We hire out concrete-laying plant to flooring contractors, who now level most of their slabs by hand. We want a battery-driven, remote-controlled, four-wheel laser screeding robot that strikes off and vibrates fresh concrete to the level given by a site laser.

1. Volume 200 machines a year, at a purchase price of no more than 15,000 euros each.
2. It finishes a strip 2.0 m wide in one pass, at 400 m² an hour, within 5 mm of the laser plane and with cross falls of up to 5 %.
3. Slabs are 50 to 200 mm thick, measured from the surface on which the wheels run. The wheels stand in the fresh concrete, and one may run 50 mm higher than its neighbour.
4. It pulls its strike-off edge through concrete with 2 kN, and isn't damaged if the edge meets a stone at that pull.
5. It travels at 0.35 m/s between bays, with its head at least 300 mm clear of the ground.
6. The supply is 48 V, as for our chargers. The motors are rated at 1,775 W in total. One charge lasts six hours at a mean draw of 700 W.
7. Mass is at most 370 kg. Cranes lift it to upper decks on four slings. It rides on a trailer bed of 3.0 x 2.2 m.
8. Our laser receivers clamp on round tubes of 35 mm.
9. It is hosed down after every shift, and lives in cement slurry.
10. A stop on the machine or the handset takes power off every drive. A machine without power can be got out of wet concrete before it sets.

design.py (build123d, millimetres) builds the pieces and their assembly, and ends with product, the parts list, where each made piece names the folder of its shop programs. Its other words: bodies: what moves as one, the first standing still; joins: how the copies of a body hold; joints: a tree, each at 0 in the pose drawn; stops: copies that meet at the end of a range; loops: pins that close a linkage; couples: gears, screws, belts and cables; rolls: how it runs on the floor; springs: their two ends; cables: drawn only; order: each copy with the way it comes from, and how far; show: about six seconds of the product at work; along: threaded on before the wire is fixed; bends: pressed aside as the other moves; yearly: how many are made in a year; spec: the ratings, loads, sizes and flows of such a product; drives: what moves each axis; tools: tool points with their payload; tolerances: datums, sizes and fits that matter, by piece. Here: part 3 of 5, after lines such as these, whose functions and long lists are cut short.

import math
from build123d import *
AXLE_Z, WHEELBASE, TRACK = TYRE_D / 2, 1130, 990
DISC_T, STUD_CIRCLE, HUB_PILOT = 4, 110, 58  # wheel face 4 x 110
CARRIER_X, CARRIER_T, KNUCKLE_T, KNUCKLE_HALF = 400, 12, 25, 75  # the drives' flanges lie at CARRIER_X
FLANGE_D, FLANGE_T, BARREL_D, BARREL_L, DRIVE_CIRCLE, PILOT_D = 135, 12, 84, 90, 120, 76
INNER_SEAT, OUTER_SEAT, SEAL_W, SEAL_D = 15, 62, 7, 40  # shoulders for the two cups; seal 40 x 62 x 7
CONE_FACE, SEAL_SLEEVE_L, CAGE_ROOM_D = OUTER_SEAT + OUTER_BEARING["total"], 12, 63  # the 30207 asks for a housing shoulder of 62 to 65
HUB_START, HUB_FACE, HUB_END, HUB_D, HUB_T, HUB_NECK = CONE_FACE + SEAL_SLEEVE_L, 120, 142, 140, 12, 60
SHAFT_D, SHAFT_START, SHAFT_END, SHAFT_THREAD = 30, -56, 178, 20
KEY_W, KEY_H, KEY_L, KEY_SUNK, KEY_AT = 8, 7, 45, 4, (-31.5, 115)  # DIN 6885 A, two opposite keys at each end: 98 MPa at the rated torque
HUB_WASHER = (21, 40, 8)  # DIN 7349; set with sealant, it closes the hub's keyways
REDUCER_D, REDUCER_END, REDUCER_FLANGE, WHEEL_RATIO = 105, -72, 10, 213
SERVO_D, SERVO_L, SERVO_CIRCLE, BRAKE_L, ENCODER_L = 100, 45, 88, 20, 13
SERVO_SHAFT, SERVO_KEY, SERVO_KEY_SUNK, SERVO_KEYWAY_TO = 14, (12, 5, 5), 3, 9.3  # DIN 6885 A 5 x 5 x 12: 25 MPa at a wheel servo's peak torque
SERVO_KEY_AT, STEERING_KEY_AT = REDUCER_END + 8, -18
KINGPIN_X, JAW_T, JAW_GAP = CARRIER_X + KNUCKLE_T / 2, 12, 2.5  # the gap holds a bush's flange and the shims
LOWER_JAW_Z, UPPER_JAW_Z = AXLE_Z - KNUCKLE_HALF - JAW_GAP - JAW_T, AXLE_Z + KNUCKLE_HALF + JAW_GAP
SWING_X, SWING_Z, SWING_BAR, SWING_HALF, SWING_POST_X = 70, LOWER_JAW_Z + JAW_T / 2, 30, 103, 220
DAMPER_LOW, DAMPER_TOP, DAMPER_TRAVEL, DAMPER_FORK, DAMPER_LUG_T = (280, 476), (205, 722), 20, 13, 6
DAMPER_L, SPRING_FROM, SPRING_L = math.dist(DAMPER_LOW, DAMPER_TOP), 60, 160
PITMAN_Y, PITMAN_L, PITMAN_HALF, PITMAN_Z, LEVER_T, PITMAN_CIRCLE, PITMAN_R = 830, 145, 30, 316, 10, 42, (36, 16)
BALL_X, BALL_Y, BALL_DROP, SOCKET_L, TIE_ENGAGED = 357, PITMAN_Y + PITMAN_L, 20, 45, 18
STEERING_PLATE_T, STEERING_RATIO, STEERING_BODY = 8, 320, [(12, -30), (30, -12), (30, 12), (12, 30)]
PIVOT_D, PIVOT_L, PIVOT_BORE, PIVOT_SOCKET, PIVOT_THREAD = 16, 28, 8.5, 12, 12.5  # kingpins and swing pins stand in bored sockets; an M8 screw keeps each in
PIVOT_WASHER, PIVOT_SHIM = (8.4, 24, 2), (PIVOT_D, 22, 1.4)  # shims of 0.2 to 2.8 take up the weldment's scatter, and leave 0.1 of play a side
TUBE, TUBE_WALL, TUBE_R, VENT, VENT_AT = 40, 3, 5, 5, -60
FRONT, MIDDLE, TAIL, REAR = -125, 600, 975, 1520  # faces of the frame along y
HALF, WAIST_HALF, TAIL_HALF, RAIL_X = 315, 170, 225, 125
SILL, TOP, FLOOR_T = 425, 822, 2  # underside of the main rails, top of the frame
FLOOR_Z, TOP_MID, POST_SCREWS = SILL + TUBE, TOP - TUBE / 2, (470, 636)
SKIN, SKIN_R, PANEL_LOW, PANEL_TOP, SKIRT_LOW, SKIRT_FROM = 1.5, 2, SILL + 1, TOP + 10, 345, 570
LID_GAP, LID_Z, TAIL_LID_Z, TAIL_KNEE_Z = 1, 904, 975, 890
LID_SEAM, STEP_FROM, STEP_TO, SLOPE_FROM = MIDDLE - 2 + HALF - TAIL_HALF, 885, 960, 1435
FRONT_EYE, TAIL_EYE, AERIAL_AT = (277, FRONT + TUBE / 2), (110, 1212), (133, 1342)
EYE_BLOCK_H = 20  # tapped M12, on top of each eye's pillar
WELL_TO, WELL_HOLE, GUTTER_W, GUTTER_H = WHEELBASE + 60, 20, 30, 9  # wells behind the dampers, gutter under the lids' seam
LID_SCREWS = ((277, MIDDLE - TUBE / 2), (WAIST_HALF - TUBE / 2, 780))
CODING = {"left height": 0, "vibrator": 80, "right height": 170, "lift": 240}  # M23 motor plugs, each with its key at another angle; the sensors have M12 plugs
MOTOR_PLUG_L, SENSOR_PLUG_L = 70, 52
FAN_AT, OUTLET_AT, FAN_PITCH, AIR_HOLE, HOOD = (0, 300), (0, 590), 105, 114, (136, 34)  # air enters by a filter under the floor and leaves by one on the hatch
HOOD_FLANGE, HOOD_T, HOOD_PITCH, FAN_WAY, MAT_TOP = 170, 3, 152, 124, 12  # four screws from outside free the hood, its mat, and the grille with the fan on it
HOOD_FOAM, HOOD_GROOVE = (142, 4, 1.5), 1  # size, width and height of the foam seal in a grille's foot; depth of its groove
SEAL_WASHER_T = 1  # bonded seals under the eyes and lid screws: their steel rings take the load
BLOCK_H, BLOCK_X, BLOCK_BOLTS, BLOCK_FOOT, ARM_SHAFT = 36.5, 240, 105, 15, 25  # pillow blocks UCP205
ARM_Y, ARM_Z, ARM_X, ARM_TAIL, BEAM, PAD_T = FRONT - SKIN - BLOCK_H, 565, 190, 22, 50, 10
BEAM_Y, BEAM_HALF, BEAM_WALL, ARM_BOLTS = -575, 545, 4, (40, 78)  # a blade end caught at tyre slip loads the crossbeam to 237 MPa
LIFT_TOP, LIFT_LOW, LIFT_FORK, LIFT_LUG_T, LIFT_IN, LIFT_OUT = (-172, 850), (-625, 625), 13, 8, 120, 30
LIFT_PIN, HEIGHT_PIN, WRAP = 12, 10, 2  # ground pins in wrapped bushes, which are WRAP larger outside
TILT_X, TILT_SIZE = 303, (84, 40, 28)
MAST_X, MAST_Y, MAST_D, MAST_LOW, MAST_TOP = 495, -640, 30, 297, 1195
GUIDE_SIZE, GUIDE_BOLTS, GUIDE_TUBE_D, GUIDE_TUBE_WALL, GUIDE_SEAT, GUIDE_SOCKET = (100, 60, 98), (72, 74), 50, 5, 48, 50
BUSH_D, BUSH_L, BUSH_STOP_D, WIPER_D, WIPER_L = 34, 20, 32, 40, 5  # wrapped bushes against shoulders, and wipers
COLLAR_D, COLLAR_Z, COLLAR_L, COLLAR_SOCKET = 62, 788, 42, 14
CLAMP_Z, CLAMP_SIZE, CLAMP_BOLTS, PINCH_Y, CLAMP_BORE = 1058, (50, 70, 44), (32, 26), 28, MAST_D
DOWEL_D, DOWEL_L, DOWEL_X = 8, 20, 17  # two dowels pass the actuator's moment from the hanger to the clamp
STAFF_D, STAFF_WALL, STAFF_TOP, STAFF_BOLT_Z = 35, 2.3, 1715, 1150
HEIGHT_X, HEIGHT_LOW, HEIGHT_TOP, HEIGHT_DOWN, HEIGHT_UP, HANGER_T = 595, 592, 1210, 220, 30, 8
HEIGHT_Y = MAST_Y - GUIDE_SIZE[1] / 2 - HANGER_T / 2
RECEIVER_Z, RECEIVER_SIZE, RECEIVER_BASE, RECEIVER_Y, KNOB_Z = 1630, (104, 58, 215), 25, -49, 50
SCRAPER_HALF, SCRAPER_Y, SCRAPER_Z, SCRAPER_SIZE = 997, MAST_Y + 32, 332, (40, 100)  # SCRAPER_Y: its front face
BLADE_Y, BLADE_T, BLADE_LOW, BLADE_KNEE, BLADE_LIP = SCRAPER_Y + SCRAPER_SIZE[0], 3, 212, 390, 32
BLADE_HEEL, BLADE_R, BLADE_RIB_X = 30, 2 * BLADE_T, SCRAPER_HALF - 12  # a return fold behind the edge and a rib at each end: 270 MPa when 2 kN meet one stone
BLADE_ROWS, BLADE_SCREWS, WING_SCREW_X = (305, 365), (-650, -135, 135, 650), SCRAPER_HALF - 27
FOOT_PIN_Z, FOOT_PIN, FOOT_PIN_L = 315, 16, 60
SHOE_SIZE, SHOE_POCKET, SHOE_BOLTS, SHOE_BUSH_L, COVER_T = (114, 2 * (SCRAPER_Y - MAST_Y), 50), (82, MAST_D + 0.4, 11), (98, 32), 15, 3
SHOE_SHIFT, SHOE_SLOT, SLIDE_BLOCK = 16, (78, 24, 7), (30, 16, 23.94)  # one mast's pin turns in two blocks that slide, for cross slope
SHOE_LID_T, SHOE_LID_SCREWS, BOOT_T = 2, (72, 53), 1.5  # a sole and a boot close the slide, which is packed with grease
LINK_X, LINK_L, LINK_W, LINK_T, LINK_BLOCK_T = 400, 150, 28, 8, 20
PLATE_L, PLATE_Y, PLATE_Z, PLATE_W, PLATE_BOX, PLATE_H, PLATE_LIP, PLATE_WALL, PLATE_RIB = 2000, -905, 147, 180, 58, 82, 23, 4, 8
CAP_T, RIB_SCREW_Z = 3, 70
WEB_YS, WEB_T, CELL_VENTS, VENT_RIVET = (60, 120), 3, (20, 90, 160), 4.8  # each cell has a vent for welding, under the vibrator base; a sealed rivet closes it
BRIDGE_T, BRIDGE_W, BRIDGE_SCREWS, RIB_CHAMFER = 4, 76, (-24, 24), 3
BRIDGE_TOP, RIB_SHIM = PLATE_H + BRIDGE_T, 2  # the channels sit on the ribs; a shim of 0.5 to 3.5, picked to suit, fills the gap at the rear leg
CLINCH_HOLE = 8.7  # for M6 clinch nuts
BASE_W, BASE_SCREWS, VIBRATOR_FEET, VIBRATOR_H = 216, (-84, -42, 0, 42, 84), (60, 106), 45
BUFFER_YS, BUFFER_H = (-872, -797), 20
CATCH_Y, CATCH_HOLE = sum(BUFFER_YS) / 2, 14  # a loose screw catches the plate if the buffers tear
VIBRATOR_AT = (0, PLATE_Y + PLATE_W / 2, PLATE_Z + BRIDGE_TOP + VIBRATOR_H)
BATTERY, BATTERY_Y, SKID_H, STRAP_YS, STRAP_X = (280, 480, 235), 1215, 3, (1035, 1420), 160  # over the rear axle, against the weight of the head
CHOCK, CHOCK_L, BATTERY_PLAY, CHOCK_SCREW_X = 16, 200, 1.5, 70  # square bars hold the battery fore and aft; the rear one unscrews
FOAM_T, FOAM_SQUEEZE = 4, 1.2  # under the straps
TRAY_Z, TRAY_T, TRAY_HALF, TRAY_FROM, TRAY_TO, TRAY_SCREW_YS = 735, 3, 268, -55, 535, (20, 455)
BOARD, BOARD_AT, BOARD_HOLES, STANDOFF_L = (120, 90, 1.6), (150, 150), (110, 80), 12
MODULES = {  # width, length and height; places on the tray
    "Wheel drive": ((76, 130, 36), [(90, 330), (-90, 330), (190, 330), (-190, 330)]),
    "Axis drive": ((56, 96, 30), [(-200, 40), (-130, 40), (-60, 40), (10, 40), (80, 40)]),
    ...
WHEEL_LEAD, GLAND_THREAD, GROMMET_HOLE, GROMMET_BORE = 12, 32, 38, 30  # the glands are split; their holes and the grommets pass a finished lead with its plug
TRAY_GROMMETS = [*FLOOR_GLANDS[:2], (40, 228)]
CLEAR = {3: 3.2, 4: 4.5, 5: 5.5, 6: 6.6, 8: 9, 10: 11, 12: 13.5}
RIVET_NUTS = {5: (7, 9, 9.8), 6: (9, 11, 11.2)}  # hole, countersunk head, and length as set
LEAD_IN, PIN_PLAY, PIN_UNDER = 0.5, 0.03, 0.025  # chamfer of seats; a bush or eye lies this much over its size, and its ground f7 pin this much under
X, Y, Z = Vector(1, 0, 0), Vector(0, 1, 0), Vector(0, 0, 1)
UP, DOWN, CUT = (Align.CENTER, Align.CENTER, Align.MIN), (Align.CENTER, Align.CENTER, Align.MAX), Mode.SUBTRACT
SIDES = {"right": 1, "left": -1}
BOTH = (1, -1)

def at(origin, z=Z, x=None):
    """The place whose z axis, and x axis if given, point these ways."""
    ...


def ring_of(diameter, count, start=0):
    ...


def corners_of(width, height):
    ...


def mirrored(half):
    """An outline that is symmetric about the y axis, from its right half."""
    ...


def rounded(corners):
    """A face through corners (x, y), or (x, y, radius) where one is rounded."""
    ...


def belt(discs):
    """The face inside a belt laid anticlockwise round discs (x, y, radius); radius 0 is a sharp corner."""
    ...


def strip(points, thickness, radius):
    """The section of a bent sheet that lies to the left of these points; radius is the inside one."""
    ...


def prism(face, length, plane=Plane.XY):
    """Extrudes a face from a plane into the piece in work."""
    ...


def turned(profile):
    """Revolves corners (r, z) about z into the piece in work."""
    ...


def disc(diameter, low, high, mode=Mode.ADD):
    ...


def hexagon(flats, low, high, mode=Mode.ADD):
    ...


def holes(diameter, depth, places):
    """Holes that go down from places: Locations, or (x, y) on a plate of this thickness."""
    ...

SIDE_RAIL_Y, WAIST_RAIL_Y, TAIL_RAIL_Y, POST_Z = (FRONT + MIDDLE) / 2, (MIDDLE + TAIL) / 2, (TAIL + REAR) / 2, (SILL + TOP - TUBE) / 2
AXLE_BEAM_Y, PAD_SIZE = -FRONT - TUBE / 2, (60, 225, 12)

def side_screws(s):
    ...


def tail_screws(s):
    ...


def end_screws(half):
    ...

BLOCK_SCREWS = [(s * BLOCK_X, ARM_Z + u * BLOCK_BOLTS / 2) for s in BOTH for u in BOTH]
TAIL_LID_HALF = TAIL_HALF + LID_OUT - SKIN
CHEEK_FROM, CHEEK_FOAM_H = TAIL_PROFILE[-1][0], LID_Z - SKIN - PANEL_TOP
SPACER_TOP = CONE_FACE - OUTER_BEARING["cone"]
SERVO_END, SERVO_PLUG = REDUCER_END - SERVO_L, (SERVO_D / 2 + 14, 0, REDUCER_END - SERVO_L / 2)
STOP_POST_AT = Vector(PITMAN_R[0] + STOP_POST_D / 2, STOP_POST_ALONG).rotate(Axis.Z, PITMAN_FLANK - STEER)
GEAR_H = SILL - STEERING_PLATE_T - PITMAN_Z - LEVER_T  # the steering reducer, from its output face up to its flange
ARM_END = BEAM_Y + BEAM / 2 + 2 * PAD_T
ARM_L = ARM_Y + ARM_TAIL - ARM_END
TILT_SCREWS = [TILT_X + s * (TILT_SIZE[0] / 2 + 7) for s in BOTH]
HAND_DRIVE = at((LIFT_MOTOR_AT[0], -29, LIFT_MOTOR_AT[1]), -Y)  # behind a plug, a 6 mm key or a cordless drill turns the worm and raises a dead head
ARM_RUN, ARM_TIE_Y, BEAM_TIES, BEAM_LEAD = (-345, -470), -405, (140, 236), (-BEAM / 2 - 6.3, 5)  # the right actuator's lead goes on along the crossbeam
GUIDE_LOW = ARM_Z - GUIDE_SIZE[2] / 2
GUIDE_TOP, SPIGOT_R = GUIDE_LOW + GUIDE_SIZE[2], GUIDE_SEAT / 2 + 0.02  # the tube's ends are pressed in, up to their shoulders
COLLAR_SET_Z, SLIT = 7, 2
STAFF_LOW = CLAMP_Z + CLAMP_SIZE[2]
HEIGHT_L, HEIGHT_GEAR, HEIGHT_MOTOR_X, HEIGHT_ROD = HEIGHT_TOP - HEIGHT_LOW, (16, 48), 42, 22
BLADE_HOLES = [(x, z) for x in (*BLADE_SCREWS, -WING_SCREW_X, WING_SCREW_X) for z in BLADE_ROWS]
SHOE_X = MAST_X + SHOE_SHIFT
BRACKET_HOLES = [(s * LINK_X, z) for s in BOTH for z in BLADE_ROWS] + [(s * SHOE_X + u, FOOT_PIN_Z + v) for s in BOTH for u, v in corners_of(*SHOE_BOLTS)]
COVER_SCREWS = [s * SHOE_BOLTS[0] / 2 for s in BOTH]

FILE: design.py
def make_buffer():
    with BuildPart() as buffer:
        turned([(0, 0), (15, 0), (15, 2), (14.5, 3), (14.5, BUFFER_H - 3), (15, BUFFER_H - 2), (15, BUFFER_H), (4, BUFFER_H), (4, BUFFER_H + 20), (0, BUFFER_H + 20)])
        disc(8, 0, 7, CUT)
    return buffer.part


PLATE_HALF, PLATE_NOSE = PLATE_L / 2 - CAP_T, 22
PLATE_OUTLINE = [(-PLATE_LIP, 0), (PLATE_W - PLATE_NOSE, 0), (PLATE_W, PLATE_NOSE), (PLATE_W, PLATE_H - RIB_CHAMFER), (PLATE_W - RIB_CHAMFER, PLATE_H), (PLATE_W - PLATE_RIB, PLATE_H), (PLATE_W - PLATE_RIB, PLATE_BOX),
                 (PLATE_RIB, PLATE_BOX), (PLATE_RIB, PLATE_H), (RIB_CHAMFER, PLATE_H), (0, PLATE_H - RIB_CHAMFER), (0, PLATE_WALL), (-PLATE_LIP, PLATE_WALL)]
RIB_SCREWS = [*BASE_SCREWS, *(s * LINK_X + x for s in BOTH for x in BRIDGE_SCREWS)]


def web_side(web, side):
    """One flank of a web inside the plate, upward."""
    return [(WEB_YS[web] + side * WEB_T / 2, z) for z in (PLATE_WALL, PLATE_BOX - 3)]


PLATE_CELLS = [[(PLATE_WALL, PLATE_BOX - 3), (PLATE_WALL, PLATE_WALL), *web_side(0, -1)], [*web_side(0, 1)[::-1], *web_side(1, -1)],
               [*web_side(1, 1)[::-1], (PLATE_W - PLATE_NOSE - 1.5, PLATE_WALL), (PLATE_W - PLATE_WALL, PLATE_NOSE + 1.5), (PLATE_W - PLATE_WALL, PLATE_BOX - 3)]]


def make_vibrating_plate():
    with BuildPart() as plate:
        with BuildSketch(Plane.YZ):
            add(rounded(PLATE_OUTLINE))
            for cell in PLATE_CELLS:
                add(rounded(cell), mode=CUT)
        extrude(amount=PLATE_HALF, both=True)
        holes(CLINCH_HOLE, PLATE_RIB, [at((x, y, RIB_SCREW_Z), way) for x in RIB_SCREWS for y, way in ((0, -Y), (PLATE_W, Y))])
        holes(VENT_RIVET, PLATE_WALL, [Pos(0, y, PLATE_BOX) for y in CELL_VENTS])
    return plate.part


def make_plate_cap():
    with BuildPart() as cap:  # welded on all round, and dressed flush with the sole
        prism(rounded([(0, 0), (PLATE_W - PLATE_NOSE, 0, 6), (PLATE_W, PLATE_NOSE, 6), (PLATE_W, PLATE_BOX, 2), (0, PLATE_BOX, 2)]), CAP_T)
    return cap.part


def make_vent_rivet():
    with BuildPart() as rivet:  # as set, without the bulb behind the wall
        shank(VENT_RIVET, 8)
        turned([(0, 0), (4.75, 0), (4.75, 0.4), (2.5, 1.5), (0, 1.5)])
        disc(2.7, -3, 1.5, CUT)
    return rivet.part


BRIDGE_FRONT, BRIDGE_REAR = -BRIDGE_T, PLATE_W + RIB_SHIM + BRIDGE_T


def bridge(width, screws):
    """A channel that straddles the plate's ribs, into the piece in work."""
    legs = [(BRIDGE_REAR, PLATE_BOX), (BRIDGE_REAR, BRIDGE_TOP), (BRIDGE_FRONT, BRIDGE_TOP), (BRIDGE_FRONT, PLATE_BOX)]
    prism(strip(legs, BRIDGE_T, BRIDGE_T), width, Plane.YZ.offset(-width / 2))
    holes(CLEAR[6], BRIDGE_REAR - BRIDGE_FRONT, [at((x, BRIDGE_FRONT, RIB_SCREW_Z), -Y) for x in screws])


def rib_shim(width, screws):
    with BuildPart() as shim:
        with BuildSketch():
            RectangleRounded(width, 16, 2)
        extrude(amount=RIB_SHIM)
        holes(CLEAR[6] + 1, RIB_SHIM, [(x, 0) for x in screws])
    return shim.part


def make_bridge_shim():
    return rib_shim(BRIDGE_W, BRIDGE_SCREWS)


def make_base_shim():
    return rib_shim(BASE_W, BASE_SCREWS)


def make_link_bridge():
    with BuildPart() as piece:
        bridge(BRIDGE_W, BRIDGE_SCREWS)
        holes(CLEAR[8], BRIDGE_T, [Pos(0, y - PLATE_Y, BRIDGE_TOP) for y in BUFFER_YS])
        holes(CATCH_HOLE, BRIDGE_T, [Pos(0, CATCH_Y - PLATE_Y, BRIDGE_TOP)])
    return piece.part


def make_vibrator_base():
    with BuildPart() as piece:
        bridge(BASE_W, BASE_SCREWS)
        holes(CLEAR[8], BRIDGE_T, [Pos(x, PLATE_W / 2 + y, BRIDGE_TOP) for x, y in corners_of(*VIBRATOR_FEET)])
    return piece.part


def make_vibrator_case():
    """Its shaft lies along z, its feet toward -y."""
    with BuildPart() as case:
        disc(80, -48, 48)
        with Locations((0, -VIBRATOR_H + 4, 0)):
            Box(VIBRATOR_FEET[1] + 22, 8, VIBRATOR_FEET[0] + 24)
        with Locations((0, -VIBRATOR_H + 14, 0)):
            Box(64, 16, VIBRATOR_FEET[0] + 24)
        with Locations(at((36, 8, 0), X)):
            Cylinder(8, 16, align=UP)  # cable gland
        disc(44, -36, 36, CUT)
        disc(12.1, -48, 48, CUT)
        holes(CLEAR[8], 8, [at((x, 8 - VIBRATOR_H, z), Y) for z, x in corners_of(*VIBRATOR_FEET)])
    return case.part


def make_vibrator_cover():
    with BuildPart() as cover:
        turned([(37, 48), (39, 48), (38, 82, 8), (0, 82), (0, 80), (36, 80, 6)])
    return cover.part


def make_vibrator_rotor():
    with BuildPart() as rotor:
        disc(12, -74, 74)
        disc(43, -35.8, 35.8)
        for low in (-72, 52):  # eccentric weights
            prism(belt([(0, 0, 11), (-20, -14, 7), (0, -24, 7), (20, -14, 7)]), 20, Plane.XY.offset(low))
    return rotor.part


# ---------------------------------------------------------------- battery and electrics
BATTERY_Z, STRAP_T, STRAP_W = FLOOR_Z + FLOOR_T + SKID_H, 2, 30
STRAP_H = SKID_H + BATTERY[2] + FOAM_T - FOAM_SQUEEZE
STOP_DEEP, ISOLATOR_DEEP, CHARGE_DEEP = 47, 50, 24
BATTERY_PLUG = (60, BATTERY[1] / 2 + 11, BATTERY[2] - 10)  # its mouth, on the rear face
BATTERY_POLES = [(BATTERY_PLUG[0] - s * 10, BATTERY_Y + BATTERY_PLUG[1], BATTERY_Z + BATTERY_PLUG[2]) for s in BOTH]


def module_feet(name):
    (_, length, _), spots = MODULES[name]
    return [(x, y + s * (length / 2 + 6)) for x, y in spots for s in BOTH]


MODULE_STUDS = [spot for name in MODULES for spot in module_feet(name)]
STANDOFFS = [(BOARD_AT[0] + u, BOARD_AT[1] + v) for u, v in corners_of(*BOARD_HOLES)]


def make_battery():
    width, length, height = BATTERY
    with BuildPart() as battery:
        Box(*BATTERY, align=UP)
        fillet(battery.edges(), 6)
        with GridLocations(2 * (RAIL_X - 8), 0, 2, 1):
            Box(30, length - 20, SKID_H, align=DOWN)  # plastic skids
        with Locations(*[(u, v, height - 50) for u, v in corners_of(width, length / 2)]):
            Box(60, 115, 38, mode=CUT)  # grips for two people
        with BuildSketch(Plane.XY.offset(height / 2)):  # handle to draw it out
            with Locations((0, length / 2)):
                RectangleRounded(150, 104, 16)
                RectangleRounded(122, 78, 6, mode=CUT)
        extrude(amount=-18)
        with Locations(BATTERY_PLUG):
            Box(46, 22, 64, align=DOWN)
    return battery.part


def make_battery_chock():
    with BuildPart() as chock:
        Box(CHOCK, CHOCK, CHOCK_L)
    return chock.part


def make_battery_stop():
    with BuildPart() as stop:
        Box(CHOCK, CHOCK, CHOCK_L)
        holes(CLEAR[6], CHOCK, [at((CHOCK / 2, 0, s * CHOCK_SCREW_X), X) for s in BOTH])
    return stop.part


def make_battery_strap():
    with BuildPart() as strap:
        hat = mirrored([(-STRAP_X - 16, 0), (-BATTERY[0] / 2 - BATTERY_PLAY, 0), (-BATTERY[0] / 2 - BATTERY_PLAY, STRAP_H)])
        prism(strip(hat, STRAP_T, STRAP_T), STRAP_W, Plane.XZ.offset(-STRAP_W / 2))
        holes(CLEAR[6], STRAP_T, [(s * STRAP_X, 0) for s in BOTH])
    return strap.part


def make_strap_pad():
    with BuildPart() as pad:
        Box(BATTERY[0] - 20, STRAP_W, FOAM_T, align=DOWN)
    return pad.part


def make_tray():
    with BuildPart() as tray:
        hat = mirrored([(-HALF + 6, TOP), (-TRAY_HALF - TRAY_T, TOP), (-TRAY_HALF - TRAY_T, TRAY_Z - TRAY_T)])
        prism(strip(hat, TRAY_T, 4), TRAY_TO - TRAY_FROM, Plane.XZ.offset(-TRAY_TO))
        holes(CLEAR[6], TRAY_T, [Pos(s * (HALF - TUBE / 2), y, TOP + TRAY_T) for s in BOTH for y in TRAY_SCREW_YS])
        holes(4, TRAY_T, [Pos(x, y, TRAY_Z) for x, y in MODULE_STUDS])
        holes(4.2, TRAY_T, [Pos(x, y, TRAY_Z) for x, y in STANDOFFS])
        holes(GROMMET_HOLE, TRAY_T, [Pos(x, y, TRAY_Z) for x, y in TRAY_GROMMETS])
    return tray.part


def make_controller():
    with BuildPart() as board:
        with BuildSketch():
            Rectangle(*BOARD[:2])
        extrude(amount=BOARD[2])
        holes(CLEAR[3], BOARD[2], corners_of(*BOARD_HOLES))
    return board.part


def module(name):
    """A bought electrical unit on its foot plate, with a row of plugs across each end of its top."""
    width, length, height = MODULES[name][0]
    with BuildPart() as unit:
        Box(width, length, height - 8, align=UP)
        fillet(unit.edges().filter_by(Axis.Z), 3)
        Box(min(width - 8, 40), length + 24, 3, align=UP)
        with Locations(*[(0, s * (length / 2 - 10), 0) for s in BOTH]):
            Box(width - 10, 14, height, align=UP)
        holes(CLEAR[4], 3, [(0, s * (length / 2 + 6)) for s in BOTH])
    return unit.part


def make_tray_grommet():
    with BuildPart() as ring:
        bore, r = GROMMET_BORE / 2, GROMMET_HOLE / 2
        turned([(bore, 2), (r + 2.5, 2), (r + 2.5, 0), (r, 0), (r, -TRAY_T), (r + 1, -TRAY_T), (r - 0.5, -TRAY_T - 3), (bore, -TRAY_T - 3)])
    return ring.part


def coding_key(name, width, reach, low, mode=Mode.ADD):
    """The main key of an M23 insert, and the second one that codes it."""
    for angle in (-45, CODING[name]):
        with Locations(Rot(0, 0, angle) * Pos(reach / 2, 0, low)):
            Box(reach, width, 18 - low, align=UP, mode=mode)


def motor_socket(name):
    with BuildPart() as socket:
        turned([(0, -14), (12.5, -14), (12.5, 0), (16, 0), (16, 4), (11.5, 4), (11.5, 18), (9, 18), (9, 6), (0, 6)])
        coding_key(name, 2.2, 10.2, 6, CUT)
    return socket.part

def motor_plug(name):
    with BuildPart() as plug:
        turned([(0, 7), (8.9, 7), (8.9, 18), (11.5, 18), (11.5, 7), (13.5, 7), (13.5, 27), (12, 29), (12, 54), (10, 58), (10, MOTOR_PLUG_L, 2), (0, MOTOR_PLUG_L)])
        coding_key(name, 2, 10, 7)
    return plug.part


def make_sensor_socket():
    with BuildPart() as socket:
        turned([(0, -12), (8, -12), (8, 0), (11, 0), (11, 4), (6, 4), (6, 14), (4.2, 14), (4.2, 5), (0, 5)])
    return socket.part


def make_sensor_plug():
    with BuildPart() as plug:
        turned([(0, 14), (6, 14), (6, 5), (10, 5), (10, 19), (9, 21), (9, 42), (6.5, SENSOR_PLUG_L), (0, SENSOR_PLUG_L)])
    return plug.part


def make_stop_body():
    with BuildPart() as body:
        disc(29.5, 0, 11)
        disc(22, -13, 0)
        disc(18.2, 2, 11, CUT)
        disc(20.2, 2, 9, CUT)
    return body.part


def make_stop_head():
    with BuildPart() as head:
        turned([(0, 7), (10, 7), (10, 9), (9, 9), (9, 20), (20, 20, 1.5), (20, 39, 9), (0, 39)])
    return head.part


def make_stop_contacts():
    with BuildPart() as block:
        with Locations((0, 0, -13)):
            Box(30, 38, STOP_DEEP - 13, align=DOWN)
        fillet(block.edges().filter_by(Axis.Z), 2)
    return block.part


def make_isolator():
    with BuildPart() as switch:
        with Locations((0, 0, -SKIN)):
            Box(56, 56, ISOLATOR_DEEP - SKIN, align=DOWN)
        fillet(switch.edges().filter_by(Axis.Z), 4)
        disc(22, -SKIN, 8)
        disc(8, 8, 18)
    return switch.part


def make_isolator_handle():
    with BuildPart() as handle:
        disc(26, 8, 20)
        with Locations((0, 0, 16)):
            Box(56, 12, 18, align=UP)
        fillet(handle.edges().group_by(Axis.Z)[-1], 3)
        disc(8, 8, 20, CUT)
    return handle.part


def make_charge_socket():
    with BuildPart() as socket:
        disc(22, -CHARGE_DEEP, 0)
        disc(34, 0, 18)
        fillet(socket.edges().sort_by(Axis.Z)[-1], 4)
    return socket.part


def make_aerial():
    with BuildPart() as aerial:
        turned([(0, -14), (6, -14), (6, 0), (23, 0), (22, 18, 5), (0, 18)])
    return aerial.part


def make_hood_gasket():
    size, width, height = HOOD_FOAM
    with BuildPart() as gasket:  # the wall squeezes it by a third
        with BuildSketch(Plane.XY.offset(HOOD_GROOVE)):
            RectangleRounded(size, size, width + 1)
            RectangleRounded(size - 2 * width, size - 2 * width, 1, mode=CUT)
        extrude(amount=-height)
    return gasket.part


def hood_flange(low):
    with BuildSketch(Plane.XY.offset(low)) as flange:
        RectangleRounded(HOOD_FLANGE, HOOD_FLANGE, 9)
        with GridLocations(HOOD_PITCH, HOOD_PITCH, 2, 2):
            Circle(CLEAR[6] / 2, mode=CUT)
    extrude(flange.sketch, amount=HOOD_T)


def make_filter_grille():
    """On its wall at z = 0; it carries the mat on one side and the fan on the other."""
    seal = make_hood_gasket()
    with BuildPart() as grille:
        hood_flange(0)
        with GridLocations(FAN_PITCH, FAN_PITCH, 2, 2):
            Cylinder(5, MAT_TOP, align=UP)
            Cylinder(2, MAT_TOP - 1, align=UP, mode=CUT)
        with BuildSketch():
            with GridLocations(8, 0, 14, 1):
                Rectangle(6, AIR_HOLE)
            Circle(AIR_HOLE / 2, mode=Mode.INTERSECT)
        extrude(amount=HOOD_T, mode=CUT)
        add(seal, mode=CUT)
    return grille.part


def make_filter_hood():
    """On the grille, open toward +y."""
    size, depth = HOOD
    with BuildPart() as hood:
        hood_flange(HOOD_T)
        with BuildSketch(Plane.XY.offset(HOOD_T)):
            RectangleRounded(size, size, 6)
        extrude(amount=depth - HOOD_T)
        Box(size - 6, size - 6, depth - 2, align=UP, mode=CUT)
        with Locations((0, size / 2, MAT_TOP)):
            Box(size - 12, 10, depth - 2 - MAT_TOP, align=UP, mode=CUT)
        with Locations(*[(x, y, MAT_TOP) for x, y in corners_of(size / 2, size / 2)]):
            Cylinder(3, depth - MAT_TOP, align=UP)  # pegs hold the mat on the grille
    return hood.part


def make_filter_mat():
    with BuildPart() as mat:
        disc(HOOD[0] - 8, HOOD_T, MAT_TOP)
    return mat.part


def make_fan_frame():
    with BuildPart() as frame:
        with BuildSketch():
            RectangleRounded(120, 120, 6)
            Circle(57.8, mode=CUT)
        extrude(amount=25)
        disc(42, 0, 3)
        with PolarLocations(0, 2, 45, 180):
            Box(120, 4, 3, align=UP)
        with BuildSketch(Plane.XY.offset(25)):  # finger guard
            for radius in range(58, 5, -8):
                Circle(radius + 1)
                Circle(radius - 1, mode=CUT)
            with PolarLocations(0, 2, 0, 180):
                Rectangle(116, 2)
        extrude(amount=2)
        holes(4.3, 25, corners_of(FAN_PITCH, FAN_PITCH))
    return frame.part


def make_fan_rotor():
    with BuildPart() as rotor:
        disc(42, 3, 24)
        for k in range(7):
            with Locations(Rot(0, 0, 360 * k / 7) * Pos(36, 0, 14) * Rot(40, 0, 0)):
                Box(38, 24, 1.5)
    return rotor.part


# ---------------------------------------------------------------- standard parts
FLATS = {4: 7, 6: 10, 8: 13, 10: 16, 12: 18, 20: 30}


def shank(size, length):
    turned([(0, 0), (size / 2, 0), (size / 2, 0.6 - length), (size / 2 - 0.6, -length), (0, -length)])


def cap_screw(size, length):
    head, key = {3: (5.5, 2.5), 5: (8.5, 4), 6: (10, 5), 8: (13, 6), 10: (16, 8), 12: (18, 10)}[size]
    with BuildPart() as screw:
        shank(size, length)
        disc(head, 0, size)
        chamfer(screw.edges().sort_by(Axis.Z)[-1], size / 12)
        hexagon(key, 0.45 * size, size, CUT)
    return screw.part


def button_screw(size, length):
    head, key = {4: (7.6, 2.5), 5: (9.5, 3), 6: (10.5, 4), 8: (14, 5)}[size]
    with BuildPart() as screw:
        shank(size, length)
        turned([(0, 0), (head / 2, 0), (head / 2, 0.1 * size), (0.4 * head, 0.36 * size), (0.26 * head, 0.55 * size), (0, 0.55 * size)])
        hexagon(key, 0.2 * size, size, CUT)
    return screw.part


def make_panel_screw():
    with BuildPart() as screw:  # ISO 7380-2 M6 x 16
        shank(6, 16)
        turned([(0, 0), (6.8, 0), (6.8, 1.2, 0.4), (5, 1.2), (4.1, 2.5), (2.7, 3.3), (0, 3.3)])
        hexagon(4, 1.2, 6, CUT)
    return screw.part


def set_screw(size, length):
    with BuildPart() as screw:
        shank(size, length)
        hexagon(size / 2, -size / 2, 0, CUT)
    return screw.part


def nut(size, height, ring=0, flats=None):
    """A hexagon nut; ring is the height of a nylon insert."""
    flats = flats or FLATS[size]
    with BuildPart() as piece:
        hexagon(flats, 0, height)
        if ring:
            disc(0.9 * flats, height, height + ring)
        disc(size, 0, height + ring, CUT)
    return piece.part


def washer(bore, outside, thickness):
    with BuildPart() as piece:
        disc(outside, 0, thickness)
        disc(bore, 0, thickness, CUT)
    return piece.part


def shoulder_screw(length):
    with BuildPart() as screw:  # ISO 7379, shoulder 10, M8
        shank(8, 13)
        disc(9.97, 0, length)
        disc(16, length, length + 7)
        chamfer(screw.edges().sort_by(Axis.Z)[-1], 1)
        hexagon(5, length + 3, length + 7, CUT)
    return screw.part


def flanged_bush(bore, length):
    with BuildPart() as bush:
        disc(bore + 2, 1 - length, 0)
        disc(bore + 8, 0, 1)
        disc(bore + 0.02, -length, 1, CUT)
    return bush.part


def wrapped_bush(bore, length):
    with BuildPart() as bush:
        inner, outer = (bore + PIN_PLAY) / 2, (bore + WRAP) / 2
        turned([(outer - 0.3, 0), (outer, 0.6), (outer, length - 0.6), (outer - 0.3, length), (inner, length), (inner, 0)])
    return bush.part


def dowel(diameter, length):
    with BuildPart() as pin:
        disc(diameter, 0, length)
        chamfer(pin.edges().filter_by(GeomType.CIRCLE), diameter / 10)
    return pin.part


def make_foot_pin():
    with BuildPart() as pin:  # an M8 screw in its end draws it, and the scraper comes off
        add(dowel(FOOT_PIN - PIN_UNDER, FOOT_PIN_L))
        disc(8, FOOT_PIN_L - 16, FOOT_PIN_L, CUT)
    return pin.part


def clevis_pin(diameter, length, grip, groove, clip):
    with BuildPart() as pin:
        shank(diameter - PIN_UNDER, length)
        disc(diameter + 8, 0, 4)
        disc(diameter, -grip - clip - 0.05, -grip, CUT)
        disc(groove, -grip - clip - 0.05, -grip)
    return pin.part


def e_clip(groove, outside, thickness):
    with BuildPart() as clip:
        disc(outside, 0, thickness)
        disc(groove, 0, thickness, CUT)
        with Locations((outside / 2, 0, 0)):
            Box(outside, 0.84 * groove, thickness, align=UP, mode=CUT)
    return clip.part


def make_eye_bolt():
    with BuildPart() as bolt:  # its ring turns on the screw, into the pull
        shank(12, 20.5)
        turned([(0, 0), (15, 0), (15, 4.5), (4, 10), (0, 10)])
        with Locations(at((0, 0, 27), Y)):
            Torus(21, 6)
        disc(16, 9, 19)
        hexagon(8, 13, 19, CUT)
    return bolt.part


def rivet_nut(thread):
    hole, head, length = RIVET_NUTS[thread]
    with BuildPart() as piece:  # as set, without the collar that folds behind the wall
        turned([(thread / 2 + 0.5, 0), (head / 2, 0), (hole / 2, (hole - head) / 2), (hole / 2, -length), (thread / 2, -length), (thread / 2, thread + 0.5 - length),
                (thread / 2 + 0.5, thread + 0.5 - length)])
    return piece.part


def make_clinch_stud():
    with BuildPart() as stud:
        turned([(0, 0), (2, 0), (2, 11.4), (1.4, 12), (0, 12)])
    return stud.part


def make_gland():
    with BuildPart() as gland:
        disc(GLAND_THREAD, -11, 8)
        hexagon(40, 0, 5)
        hexagon(36, 8, 22)
        turned([(0, 22), (17, 22), (13, 28), (0, 28)])
        disc(WHEEL_LEAD + 0.2, -11, 28, CUT)
        disc(GLAND_THREAD - 7, -11, 8, CUT)
    return gland.part


def cable_tie(discs):
    """Drawn tight round discs (x, y, radius), with its head under the first."""
    with BuildPart() as tie:
        prism(belt([(x, y, r + 1.3) for x, y, r in discs]), 4.8, Plane.XY.offset(-2.4))
        with Locations((discs[0][0] + 8, discs[0][1] - discs[0][2] - 2.8, 0)):
            Box(8, 5.6, 7.9)
        extrude(belt(discs), amount=4, both=True, mode=CUT)
    return tie.part


def make_clinch_nut():
    with BuildPart() as piece:
        disc(CLINCH_HOLE, -0.9, 0)
        disc(11, 0, 4)
        disc(6, -1, 4, CUT)
    return piece.part


# ---------------------------------------------------------------- where every copy stands, and on which body
PLACES = {}


def place(name, body, *places):
    PLACES.setdefault(name, []).extend((body, spot) for spot in places)


def copies(name, piece):
    return [spot * piece for _, spot in PLACES[name]]


def every(*names):
    return [f"{name}-{k + 1}" for name in names for k in range(len(PLACES[name]))]


def share(name, k, of=2):
    """The copies of a piece that belong to the k-th of several like assemblies."""
    count = len(PLACES[name]) // of
    return every(name)[k * count:(k + 1) * count]


def pivots(shim, pin, plate, screw, body, spots):
    for name, rise in ((shim, 0), (pin, -PIVOT_SOCKET), (plate, PIVOT_L - PIVOT_SOCKET), (screw, PIVOT_L - PIVOT_SOCKET + PIVOT_WASHER[2])):
        place(name, body, *[spot * Pos(0, 0, rise) for spot in spots])


def slant(low, top, across):
    """The place of a strut that is pinned about across at both ends: at low, pointing to top."""
    way = (Vector(top) - Vector(low)).normalized()
    return at(low, way, across.cross(way))


UNDER = SILL - TUBE / 2
STATIONS = [(HALF, FRONT + TUBE / 2, (-Y, -X)), (HALF, MIDDLE - TUBE / 2, (X, Y)), (TAIL_HALF, TAIL + TUBE / 2, (-Y, -X)), (TAIL_HALF, REAR - TUBE / 2, (X, Y))]
POSTS = [(s * (half - TUBE / 2), y) for half, y, _ in STATIONS for s in BOTH]
place("Main rail", "chassis", *[at((s * RAIL_X, (FRONT + REAR) / 2, SILL + TUBE / 2), Y) for s in BOTH])
place("Axle beam", "chassis", *[at((0, -s * AXLE_BEAM_Y, UNDER), X, -Z) for s in BOTH])
place("Cross beam", "chassis", at((0, STATIONS[1][1], UNDER), X, -Z), at((0, STATIONS[0][1], TOP_MID), X, -Y), at((0, STATIONS[1][1], TOP_MID), X, Y))
place("Tail beam", "chassis", *[at((0, y, UNDER), X, -Z) for _, y, _ in STATIONS[2:]], *[at((0, y, TOP_MID), X, Y) for _, y, _ in STATIONS[2:]])
place("Post", "chassis", *[at((s * (half - TUBE / 2), y, POST_Z), Z, way) for half, y, ways in STATIONS for s, way in zip(BOTH, ways)])
place("Eye beam", "chassis", at((0, TAIL_EYE[1], TOP_MID), X, -Z))
place("Swing hanger", "chassis", at((0, WHEELBASE - SWING_HALF, SILL), -Y), at((0, WHEELBASE + SWING_HALF + JAW_T, SILL), -Y))
place("Steering plate", "chassis", at((0, PITMAN_Y, SILL - STEERING_PLATE_T)))
place("Steering stop", "chassis", *[Pos(s * STOP_POST_AT.X, PITMAN_Y + STOP_POST_AT.Y, PITMAN_Z) for s in BOTH])
place("Floor", "chassis", at((0, 0, FLOOR_Z)))
place("Upper lift lug", "chassis", *[at((x, *LIFT_TOP), X) for x in (LIFT_FORK, -LIFT_FORK - LIFT_LUG_T)])
place("Lid pillar", "chassis", *[at((s * x, y, TOP)) for x, y in LID_SCREWS for s in BOTH])
place("Eye block", "chassis", *[at((s * x, y, z - SKIN - EYE_BLOCK_H)) for (x, y), z in ((FRONT_EYE, LID_Z), (TAIL_EYE, TAIL_LID_Z)) for s in BOTH])
for screw, seal, spots in (("Lid screw", "Lid screw seal", [(spot, LID_Z) for spot in LID_SCREWS]), ("Eye bolt", "Eye seal", [(FRONT_EYE, LID_Z), (TAIL_EYE, TAIL_LID_Z)])):
    for name, lift in ((seal, 0), (screw, SEAL_WASHER_T)):
        place(name, "chassis", *[at((s * x, y, z + lift)) for (x, y), z in spots for s in BOTH])
for name in ("Right side panel", "Left side panel", "Right tail panel", "Left tail panel", "Right damper well", "Left damper well", "Front lid", "Tail lid", "Tray",
             "Front lid gasket", "Tail lid gasket", "Right well seal", "Left well seal", "Notch seal"):
    place(name, "chassis", Location())
place("Front panel", "chassis", at((0, FRONT, 0), -Y))
place("Rear panel", "chassis", at((0, REAR + SKIN, 0), -Y))
place("Lid cheek", "chassis", at((TAIL_LID_HALF, 0, 0), X), at((-TAIL_LID_HALF - SKIN, 0, 0), X))
place("Gutter", "chassis", Pos(0, LID_SEAM, LID_Z - SKIN))
place("Front screw", "chassis", *[at((x, FRONT - SKIN, z), -Y) for x, z in end_screws(HALF)])
place("Rear screw", "chassis", *[at((x, REAR + SKIN, z), Y) for x, z in end_screws(TAIL_HALF)])
for s in BOTH:
    place("Side rail", "chassis", at((s * (HALF - TUBE / 2), SIDE_RAIL_Y, TOP_MID), Y * -s, X * s))
    place("Waist rail", "chassis", at((s * (WAIST_HALF - TUBE / 2), WAIST_RAIL_Y, TOP_MID), Y, X * s))
    place("Tail rail", "chassis", at((s * (TAIL_HALF - TUBE / 2), TAIL_RAIL_Y, TOP_MID), Y, X * s))
    place("Carrier", "chassis", at((s * CARRIER_X, 0, AXLE_Z), X * s, Y * s))
    place("Pivot pad", "chassis", at((s * (HALF - TUBE), FRONT + (s < 0) * PAD_SIZE[2], SILL), Y * s, X * -s))
    place("Upper damper lug", "chassis", *[at((s * DAMPER_TOP[0], WHEELBASE + y, DAMPER_TOP[1]), Y) for y in (DAMPER_FORK, -DAMPER_FORK - DAMPER_LUG_T)])
    place("Front eye pillar", "chassis", at((s * FRONT_EYE[0], FRONT_EYE[1], (TOP + LID_Z - SKIN - EYE_BLOCK_H) / 2)))
    place("Tail eye pillar", "chassis", at((s * TAIL_EYE[0], TAIL_EYE[1], (TOP + TAIL_LID_Z - SKIN - EYE_BLOCK_H) / 2)))
    place("Well plug", "chassis", at((s * DAMPER_TOP[0], WELL_TO + SKIN, DAMPER_TOP[1]), Y))
    place("Soffit", "chassis", at((0, 0, PANEL_TOP - 2 - s * SKIN / 2), Z * s, X * s))
    place("Cheek gasket", "chassis", at((0, CHEEK_FROM, PANEL_TOP + CHEEK_FOAM_H / 2), Z * s, X * s))
    place("Side screw", "chassis", *side_screws(s), *tail_screws(s))
    place("Aerial", "chassis", at((s * AERIAL_AT[0], AERIAL_AT[1], TAIL_LID_Z)))
    place("Aerial nut", "chassis", at((s * AERIAL_AT[0], AERIAL_AT[1], TAIL_LID_Z - SKIN), -Z))

WHEELS = {f"{end} {side}": (s, y, "chassis" if y == 0 else f"{side} knuckle") for end, y in (("front", 0), ("rear", WHEELBASE)) for side, s in SIDES.items()}
for corner, (s, y, fixed) in WHEELS.items():
    axle, wheel, rotor = at((s * CARRIER_X, y, AXLE_Z), X * s), f"{corner} wheel", f"{corner} rotor"
    for name in ("Bearing housing", "Reducer case", "Servo stator", "Servo brake", "Servo encoder"):
        place(name, fixed, axle)
    for name in ("Wheel shaft", "Hub", "Reducer output"):
        place(name, wheel, axle)
    for name in ("Reducer input", "Servo rotor"):
        place(name, rotor, axle)
    for name, seat in (("Inner", at((0, 0, INNER_SEAT), -Z)), ("Outer", at((0, 0, OUTER_SEAT)))):
        place(f"{name} bearing cup", fixed, axle * seat)
        place(f"{name} bearing cone", wheel, axle * seat)
    place("Servo key", rotor, axle * at((SERVO_SHAFT / 2 - SERVO_KEY_SUNK, 0, SERVO_KEY_AT), X, Z))
    place("Hub seal", fixed, axle * at((0, 0, BARREL_L), -Z))
    place("Reducer screw", fixed, *[axle * at((u, v, -FLANGE_T - REDUCER_FLANGE), -Z) for u, v in ring_of(DRIVE_CIRCLE, 6)])
    place("Servo screw", fixed, *[axle * at((u, v, SERVO_END), -Z) for u, v in ring_of(SERVO_CIRCLE, 4, 45)])
    place("Bearing spacer", wheel, axle * at((0, 0, SPACER_TOP), -Z))
    place("Seal sleeve", wheel, axle * Pos(0, 0, CONE_FACE))
    place("Key", wheel, *[axle * at((u * (SHAFT_D / 2 - KEY_SUNK), 0, z), X * u, Z) for z in KEY_AT for u in BOTH])
    place("Hub washer", wheel, axle * Pos(0, 0, HUB_END))
    place("Hub nut", wheel, axle * Pos(0, 0, HUB_END + HUB_WASHER[2]))
    place("Wheel stud", wheel, *[axle * Pos(u, v, HUB_FACE - HUB_T) for u, v in ring_of(STUD_CIRCLE, 4, 45)])
    place("Wheel nut", wheel, *[axle * Pos(u, v, HUB_FACE + DISC_T) for u, v in ring_of(STUD_CIRCLE, 4, 45)])
    for name in ("Rim", "Tyre"):
        place(name, wheel, at((s * TRACK / 2, y, AXLE_Z), X * s))

BALL_Z, DAMPER_GRIP = PITMAN_Z - BALL_DROP, DAMPER_FORK + DAMPER_LUG_T
for side, s in SIDES.items():
    swing, knuckle, tie = f"{side} swing arm", f"{side} knuckle", f"{side} tie rod"
    low, top = (s * DAMPER_LOW[0], WHEELBASE, DAMPER_LOW[1]), (s * DAMPER_TOP[0], WHEELBASE, DAMPER_TOP[1])
    place("Swing plate", swing, at((s * KINGPIN_X, WHEELBASE, LOWER_JAW_Z), Z, X * s))
    place("Swing jaw", swing, at((s * KINGPIN_X, WHEELBASE, UPPER_JAW_Z), Z, X * s))
    place("Swing post", swing, at((s * SWING_POST_X, WHEELBASE, AXLE_Z), Z, X * -s))
    place("Swing bar", swing, at((s * SWING_X, WHEELBASE, SWING_Z), Y))
    place("Lower damper lug", swing, *[at(Vector(low) + Y * y, -Y) for y in (-DAMPER_FORK, DAMPER_GRIP)])
    place("Swing bush", "chassis", *[at((s * SWING_X, WHEELBASE + u * SWING_HALF, SWING_Z), Y * -u) for u in BOTH])
    pivots("Swing shim", "Swing pin", "Swing washer", "Swing screw", swing, [at((s * SWING_X, WHEELBASE + u * (SWING_HALF - JAW_GAP), SWING_Z), Y * u) for u in BOTH])
    place("Kingpin bush", swing, *[at((s * KINGPIN_X, WHEELBASE, AXLE_Z + u * (KNUCKLE_HALF + JAW_GAP)), Z * -u) for u in BOTH])
    pivots("Kingpin shim", "Kingpin", "Kingpin washer", "Kingpin screw", knuckle, [at((s * KINGPIN_X, WHEELBASE, AXLE_Z + u * KNUCKLE_HALF), Z * u) for u in BOTH])
    place("Knuckle", knuckle, at((s * CARRIER_X, WHEELBASE, AXLE_Z), X * s))
    place("Steering arm", knuckle, at((s * KINGPIN_X, WHEELBASE, PITMAN_Z + (s < 0) * LEVER_T), Z * s, X * s))
    place("Tie rod", tie, at((s * (BALL_X + PITMAN_HALF) / 2, BALL_Y, BALL_Z), X))
    for body, x, way in (("pitman", PITMAN_HALF, s), (knuckle, BALL_X, -s)):
        place("Ball stud", body, at((s * x, BALL_Y, BALL_Z)))
        place("Stud nut", body, at((s * x, BALL_Y, PITMAN_Z + LEVER_T)))
        place("Ball socket", tie, at((s * x, BALL_Y, BALL_Z), Z, X * way))
        place("Jam nut", tie, at((s * x + way * SOCKET_L, BALL_Y, BALL_Z), X * way))
    place("Damper body", f"{side} damper", slant(low, top, Y))
    place("Damper rod", f"{side} damper rod", slant(low, top, Y))
    place("Damper spring", f"{side} damper", slant(low, top, Y) * Pos(0, 0, SPRING_FROM))
    for body, spot in ((swing, low), ("chassis", top)):
        place("Damper sleeve", body, at(Vector(spot) - Y * DAMPER_FORK, Y))
    place("Damper bolt", swing, at(Vector(low) - Y * DAMPER_GRIP, -Y))
    place("Damper nut", swing, at(Vector(low) + Y * DAMPER_GRIP, Y))
    place("Damper bolt", "chassis", at(Vector(top) + Y * DAMPER_GRIP, Y))
    place("Weld nut", "chassis", at(Vector(top) - Y * DAMPER_GRIP, -Y))

GEAR = Pos(0, PITMAN_Y, PITMAN_Z + LEVER_T)
place("Pitman arm", "pitman", Pos(0, PITMAN_Y, PITMAN_Z))
place("Pitman screw", "pitman", *[at((u, PITMAN_Y + v, PITMAN_Z), -Z) for u, v in ring_of(PITMAN_CIRCLE, 4, 45)])
place("Steering reducer case", "chassis", GEAR)
place("Steering reducer output", "pitman", GEAR)
place("Steering reducer input", "steering rotor", GEAR)
place("Steering stator", "chassis", GEAR * Pos(0, 0, GEAR_H + 6))
place("Steering rotor", "steering rotor", GEAR * Pos(0, 0, GEAR_H + 6))
place("Steering key", "steering rotor", GEAR * at((SERVO_SHAFT / 2 - SERVO_KEY_SUNK, 0, GEAR_H + 6 + STEERING_KEY_AT), X, Z))
place("Steering gear screw", "chassis", *[GEAR * at((u, v, GEAR_H - REDUCER_FLANGE), -Z) for u, v in ring_of(DRIVE_CIRCLE, 4, 45)])
place("Steering servo screw", "chassis", *[GEAR * Pos(u, v, GEAR_H + 14) for u, v in ring_of(70, 4, 45)])

LIFT, LIFT_GRIP, CLIP_PLAY = slant((0, *LIFT_TOP), (0, *LIFT_LOW), X), LIFT_FORK + LIFT_LUG_T, 0.8
place("Arm shaft", "arm", at((0, ARM_Y, ARM_Z), X))
place("Crossbeam", "arm", at((0, BEAM_Y, ARM_Z), X))
place("Lower lift lug", "arm", *[at((x, *LIFT_LOW), X) for x in (LIFT_FORK, -LIFT_GRIP)])
place("Lift gearbox", "lift actuator", LIFT)
place("Lift tube", "lift actuator", LIFT)
place("Hand drive plug", "lift actuator", LIFT * HAND_DRIVE)
for name in ("Lift rod", "Lift screw", "Lift rotor"):
    place(name, name.lower(), LIFT)
for body, (y, z) in (("chassis", LIFT_TOP), ("arm", LIFT_LOW)):
    place("Lift pin", body, at((-LIFT_GRIP, y, z), -X))
    place("Lift bush", body, *[at((s * LIFT_FORK, y, z), X * s) for s in BOTH])
    place("Lift clip", body, at((LIFT_GRIP + CLIP_PLAY, y, z), X, -Z))
place("Block washer", "chassis", *[at((x, FRONT - SKIN - BLOCK_FOOT, z), -Y) for x, z in BLOCK_SCREWS])
place("Block screw", "chassis", *[at((x, FRONT - SKIN - BLOCK_FOOT - 2, z), -Y) for x, z in BLOCK_SCREWS])
place("Tilt sensor", "arm", Pos(TILT_X, BEAM_Y, ARM_Z + BEAM / 2))
place("Tilt screw", "arm", *[Pos(x, BEAM_Y, ARM_Z + BEAM / 2 + 3) for x in TILT_SCREWS])
place("Tilt rivet nut", "arm", *[Pos(x, BEAM_Y, ARM_Z + BEAM / 2) for x in TILT_SCREWS])
place("Arm tie", "arm", at((-ARM_X, ARM_TIE_Y, ARM_Z), -Y))
place("Beam tie", "arm", *[at((x, BEAM_Y, ARM_Z), X) for x in BEAM_TIES])

for side, s in SIDES.items():
    mast, x = f"{side} mast", s * MAST_X
    place("Pillow block", "chassis", at((s * BLOCK_X, FRONT - SKIN, ARM_Z), -Y, Z))
    place("Pillow ring", "arm", at((s * BLOCK_X, ARM_Y, ARM_Z), X * s, -Y))
    place("Ring set screw", "arm", at((s * (BLOCK_X + 14.8), ARM_Y - ARM_SHAFT / 2 - 6, ARM_Z), -Y))
    place("Arm", "arm", at((s * ARM_X, ARM_END + ARM_L / 2, ARM_Z), Y))
    place("Arm plug", "arm", at((s * BEAM_HALF, BEAM_Y, ARM_Z), X * s))
    place("Arm flange", "arm", at((s * ARM_X, ARM_END, ARM_Z), -Y))
    place("Beam flange", "arm", at((s * ARM_X, ARM_END - PAD_T, ARM_Z), -Y))
    place("Arm screw", "arm", *[at((s * ARM_X + u, ARM_END - 2 * PAD_T, ARM_Z + v), -Y) for u, v in corners_of(*ARM_BOLTS)])
    place("Guide pad", "arm", at((x, BEAM_Y - BEAM / 2, ARM_Z), -Y))
    place("Guide block", "arm", Pos(x, MAST_Y, GUIDE_LOW))
    place("Guide tube", "arm", Pos(x, MAST_Y, GUIDE_TOP))
    place("Guide collar", "arm", at((x, MAST_Y, COLLAR_Z), Z, X * s))
    place("Collar set screw", "arm", *[at((x + u * (SPIGOT_R + 8), MAST_Y, COLLAR_Z + COLLAR_SET_Z), X * u) for u in BOTH])
    place("Guide bush", "arm", Pos(x, MAST_Y, GUIDE_LOW + WIPER_L), Pos(x, MAST_Y, COLLAR_Z + COLLAR_L - WIPER_L - BUSH_L))
    place("Wiper", "arm", at((x, MAST_Y, GUIDE_LOW + WIPER_L), -Z), Pos(x, MAST_Y, COLLAR_Z + COLLAR_L - WIPER_L))
    place("Actuator foot", "arm", at((x, HEIGHT_Y + s * HANGER_T / 2, ARM_Z), Y * -s, X * s))
    place("Guide screw", "arm", *[at((x + u, HEIGHT_Y - HANGER_T / 2, ARM_Z + v), -Y) for u, v in corners_of(*GUIDE_BOLTS)])
    for name, body in (("Height housing", "arm"), ("Height motor", "arm"), ("Height rod", mast), ("Height screw", f"{side} height screw"), ("Height rotor", f"{side} height rotor")):
        place(name, body, at((s * HEIGHT_X, HEIGHT_Y, HEIGHT_LOW), Z, X * s))
    for body, z in (("arm", HEIGHT_LOW), (mast, HEIGHT_TOP)):
        place("Height pin", body, at((s * HEIGHT_X, HEIGHT_Y - HEIGHT_ROD / 2, z), -Y))
        place("Height bush", body, at((s * HEIGHT_X, HEIGHT_Y + HANGER_T / 2, z), -Y))
        place("Height clip", body, at((s * HEIGHT_X, HEIGHT_Y + HEIGHT_ROD / 2 + CLIP_PLAY, z), Y, X * -s))
    clamp_mid = CLAMP_Z + CLAMP_SIZE[2] / 2
    place("Mast", mast, Pos(x, MAST_Y, MAST_LOW))
    place("Foot set screw", mast, at((x, MAST_Y, MAST_LOW + PIN_UNDER / 2), -Z))
    place("Foot pin", mast, at((x, MAST_Y + FOOT_PIN_L / 2, FOOT_PIN_Z), -Y))
    place("Mast clamp", mast, Pos(x, MAST_Y, CLAMP_Z))
    place("Pinch screw", mast, at((x + CLAMP_SIZE[0] / 2, MAST_Y + PINCH_Y, clamp_mid), X))
    place("Hanger", mast, at((x, HEIGHT_Y + s * HANGER_T / 2, clamp_mid), Y * -s, X * s))
    place("Hanger screw", mast, *[at((x + u, HEIGHT_Y - HANGER_T / 2, clamp_mid + v), -Y) for u, v in corners_of(*CLAMP_BOLTS)])
    place("Hanger dowel", mast, *[at((x + u * DOWEL_X, HEIGHT_Y - HANGER_T / 2 + DOWEL_L, clamp_mid), -Y) for u in BOTH])
    place("Staff", mast, Pos(x, MAST_Y, STAFF_LOW))
    place("Staff plug", mast, Pos(x, MAST_Y, STAFF_TOP))
    place("Staff bolt", mast, at((x, MAST_Y - STAFF_D / 2, STAFF_BOLT_Z), -Y))
    place("Staff nut", mast, at((x, MAST_Y + STAFF_D / 2, STAFF_BOLT_Z), Y))
    for name in ("Receiver base", "Receiver window", "Receiver display"):
        place(name, mast, Pos(x, MAST_Y, RECEIVER_Z))
    place("Receiver knob", mast, at((x + STAFF_D / 2, MAST_Y, RECEIVER_Z + KNOB_Z), X))
    place("Dust cap", mast, Pos(x - 44, MAST_Y + RECEIVER_Y - 18, RECEIVER_Z - 130))

place("Scraper beam", "scraper", at((0, SCRAPER_Y + SCRAPER_SIZE[0] / 2, SCRAPER_Z), X))
place("Sleeve", "scraper", *[at((x, SCRAPER_Y, z), Y) for x, z in BRACKET_HOLES])
place("Blade", "scraper", Pos(0, BLADE_Y, 0))
place("Blade rib", "scraper", *[at((s * BLADE_RIB_X - BLADE_T / 2, BLADE_Y, 0), X) for s in BOTH])
place("Right wing", "scraper", Pos(SCRAPER_HALF, BLADE_Y + BLADE_T, 0))
place("Left wing", "scraper", Pos(-SCRAPER_HALF, BLADE_Y + BLADE_T, 0))
place("Pin shoe", "scraper", Pos(-SHOE_X, MAST_Y, FOOT_PIN_Z))
place("Slot shoe", "scraper", Pos(SHOE_X, MAST_Y, FOOT_PIN_Z))
SHOE_TOP, SHOE_UNDER = (at((SHOE_X, MAST_Y, FOOT_PIN_Z + s * SHOE_SIZE[2] / 2), Z * s) for s in BOTH)
place("Shoe boot", "scraper", SHOE_TOP)
for lid, screw, seat in (("Boot frame", "Boot screw", SHOE_TOP * Pos(0, 0, 0.8 * BOOT_T)), ("Shoe sole", "Sole screw", SHOE_UNDER)):
    place(lid, "scraper", seat)
    place(screw, "scraper", *[seat * Pos(x, y, SHOE_LID_T) for x, y in corners_of(*SHOE_LID_SCREWS)])
place("Grease nipple", "scraper", at((SHOE_X + SHOE_SIZE[0] / 2, MAST_Y, FOOT_PIN_Z), X))

for s in BOTH:
    cheek = MAST_Y + s * (SHOE_POCKET[1] / 2 + 0.2)
    place("Shoe bush", "scraper", at((-MAST_X, cheek, FOOT_PIN_Z), Y * s))
    place("Slide block", "slide blocks", Pos(MAST_X, cheek + s * SLIDE_BLOCK[1] / 2, FOOT_PIN_Z))
    place("Shoe cover", "scraper", at((s * SHOE_X, MAST_Y - SHOE_SIZE[1] / 2, FOOT_PIN_Z), -Y))
    place("Cover screw", "scraper", *[at((s * SHOE_X + x, MAST_Y - SHOE_SIZE[1] / 2 - COVER_T, FOOT_PIN_Z), -Y) for x in COVER_SCREWS])
place("Blade screw", "scraper", *[at((x, BLADE_Y + BLADE_T * (2 if abs(x) == WING_SCREW_X else 1), z), Y) for x, z in BLADE_HOLES])
place("Bracket screw", "scraper", *[at((x, BLADE_Y, z), Y) for x, z in BRACKET_HOLES])
place("Blade rivet nut", "scraper", *[at((x, BLADE_Y, z), Y) for x, z in BLADE_HOLES])
place("Vibrating plate", "plate", Pos(0, PLATE_Y, PLATE_Z))
place("Plate cap", "plate", at((PLATE_HALF, PLATE_Y, PLATE_Z), X), at((-PLATE_L / 2, PLATE_Y, PLATE_Z), X))
place("Vent rivet", "plate", *[Pos(0, PLATE_Y + y, PLATE_Z + PLATE_BOX) for y in CELL_VENTS])
place("Vibrator base", "plate", Pos(0, PLATE_Y, PLATE_Z))
place("Rib screw", "plate", *[at((x, PLATE_Y + y, PLATE_Z + RIB_SCREW_Z), way) for y, way in ((BRIDGE_FRONT, -Y), (BRIDGE_REAR, Y)) for x in RIB_SCREWS])
place("Rib nut", "plate", *[at((x, PLATE_Y + y, PLATE_Z + RIB_SCREW_Z), way) for y, way in ((PLATE_RIB, Y), (PLATE_W - PLATE_RIB, -Y)) for x in RIB_SCREWS])
for name, x in (("Base shim", 0), ("Bridge shim", LINK_X), ("Bridge shim", -LINK_X)):
    place(name, "plate", at((x, PLATE_Y + PLATE_W, PLATE_Z + RIB_SCREW_Z), Y))
place("Vibrator case", "plate", at(VIBRATOR_AT, X))
place("Vibrator rotor", "vibrator rotor", at(VIBRATOR_AT, X))
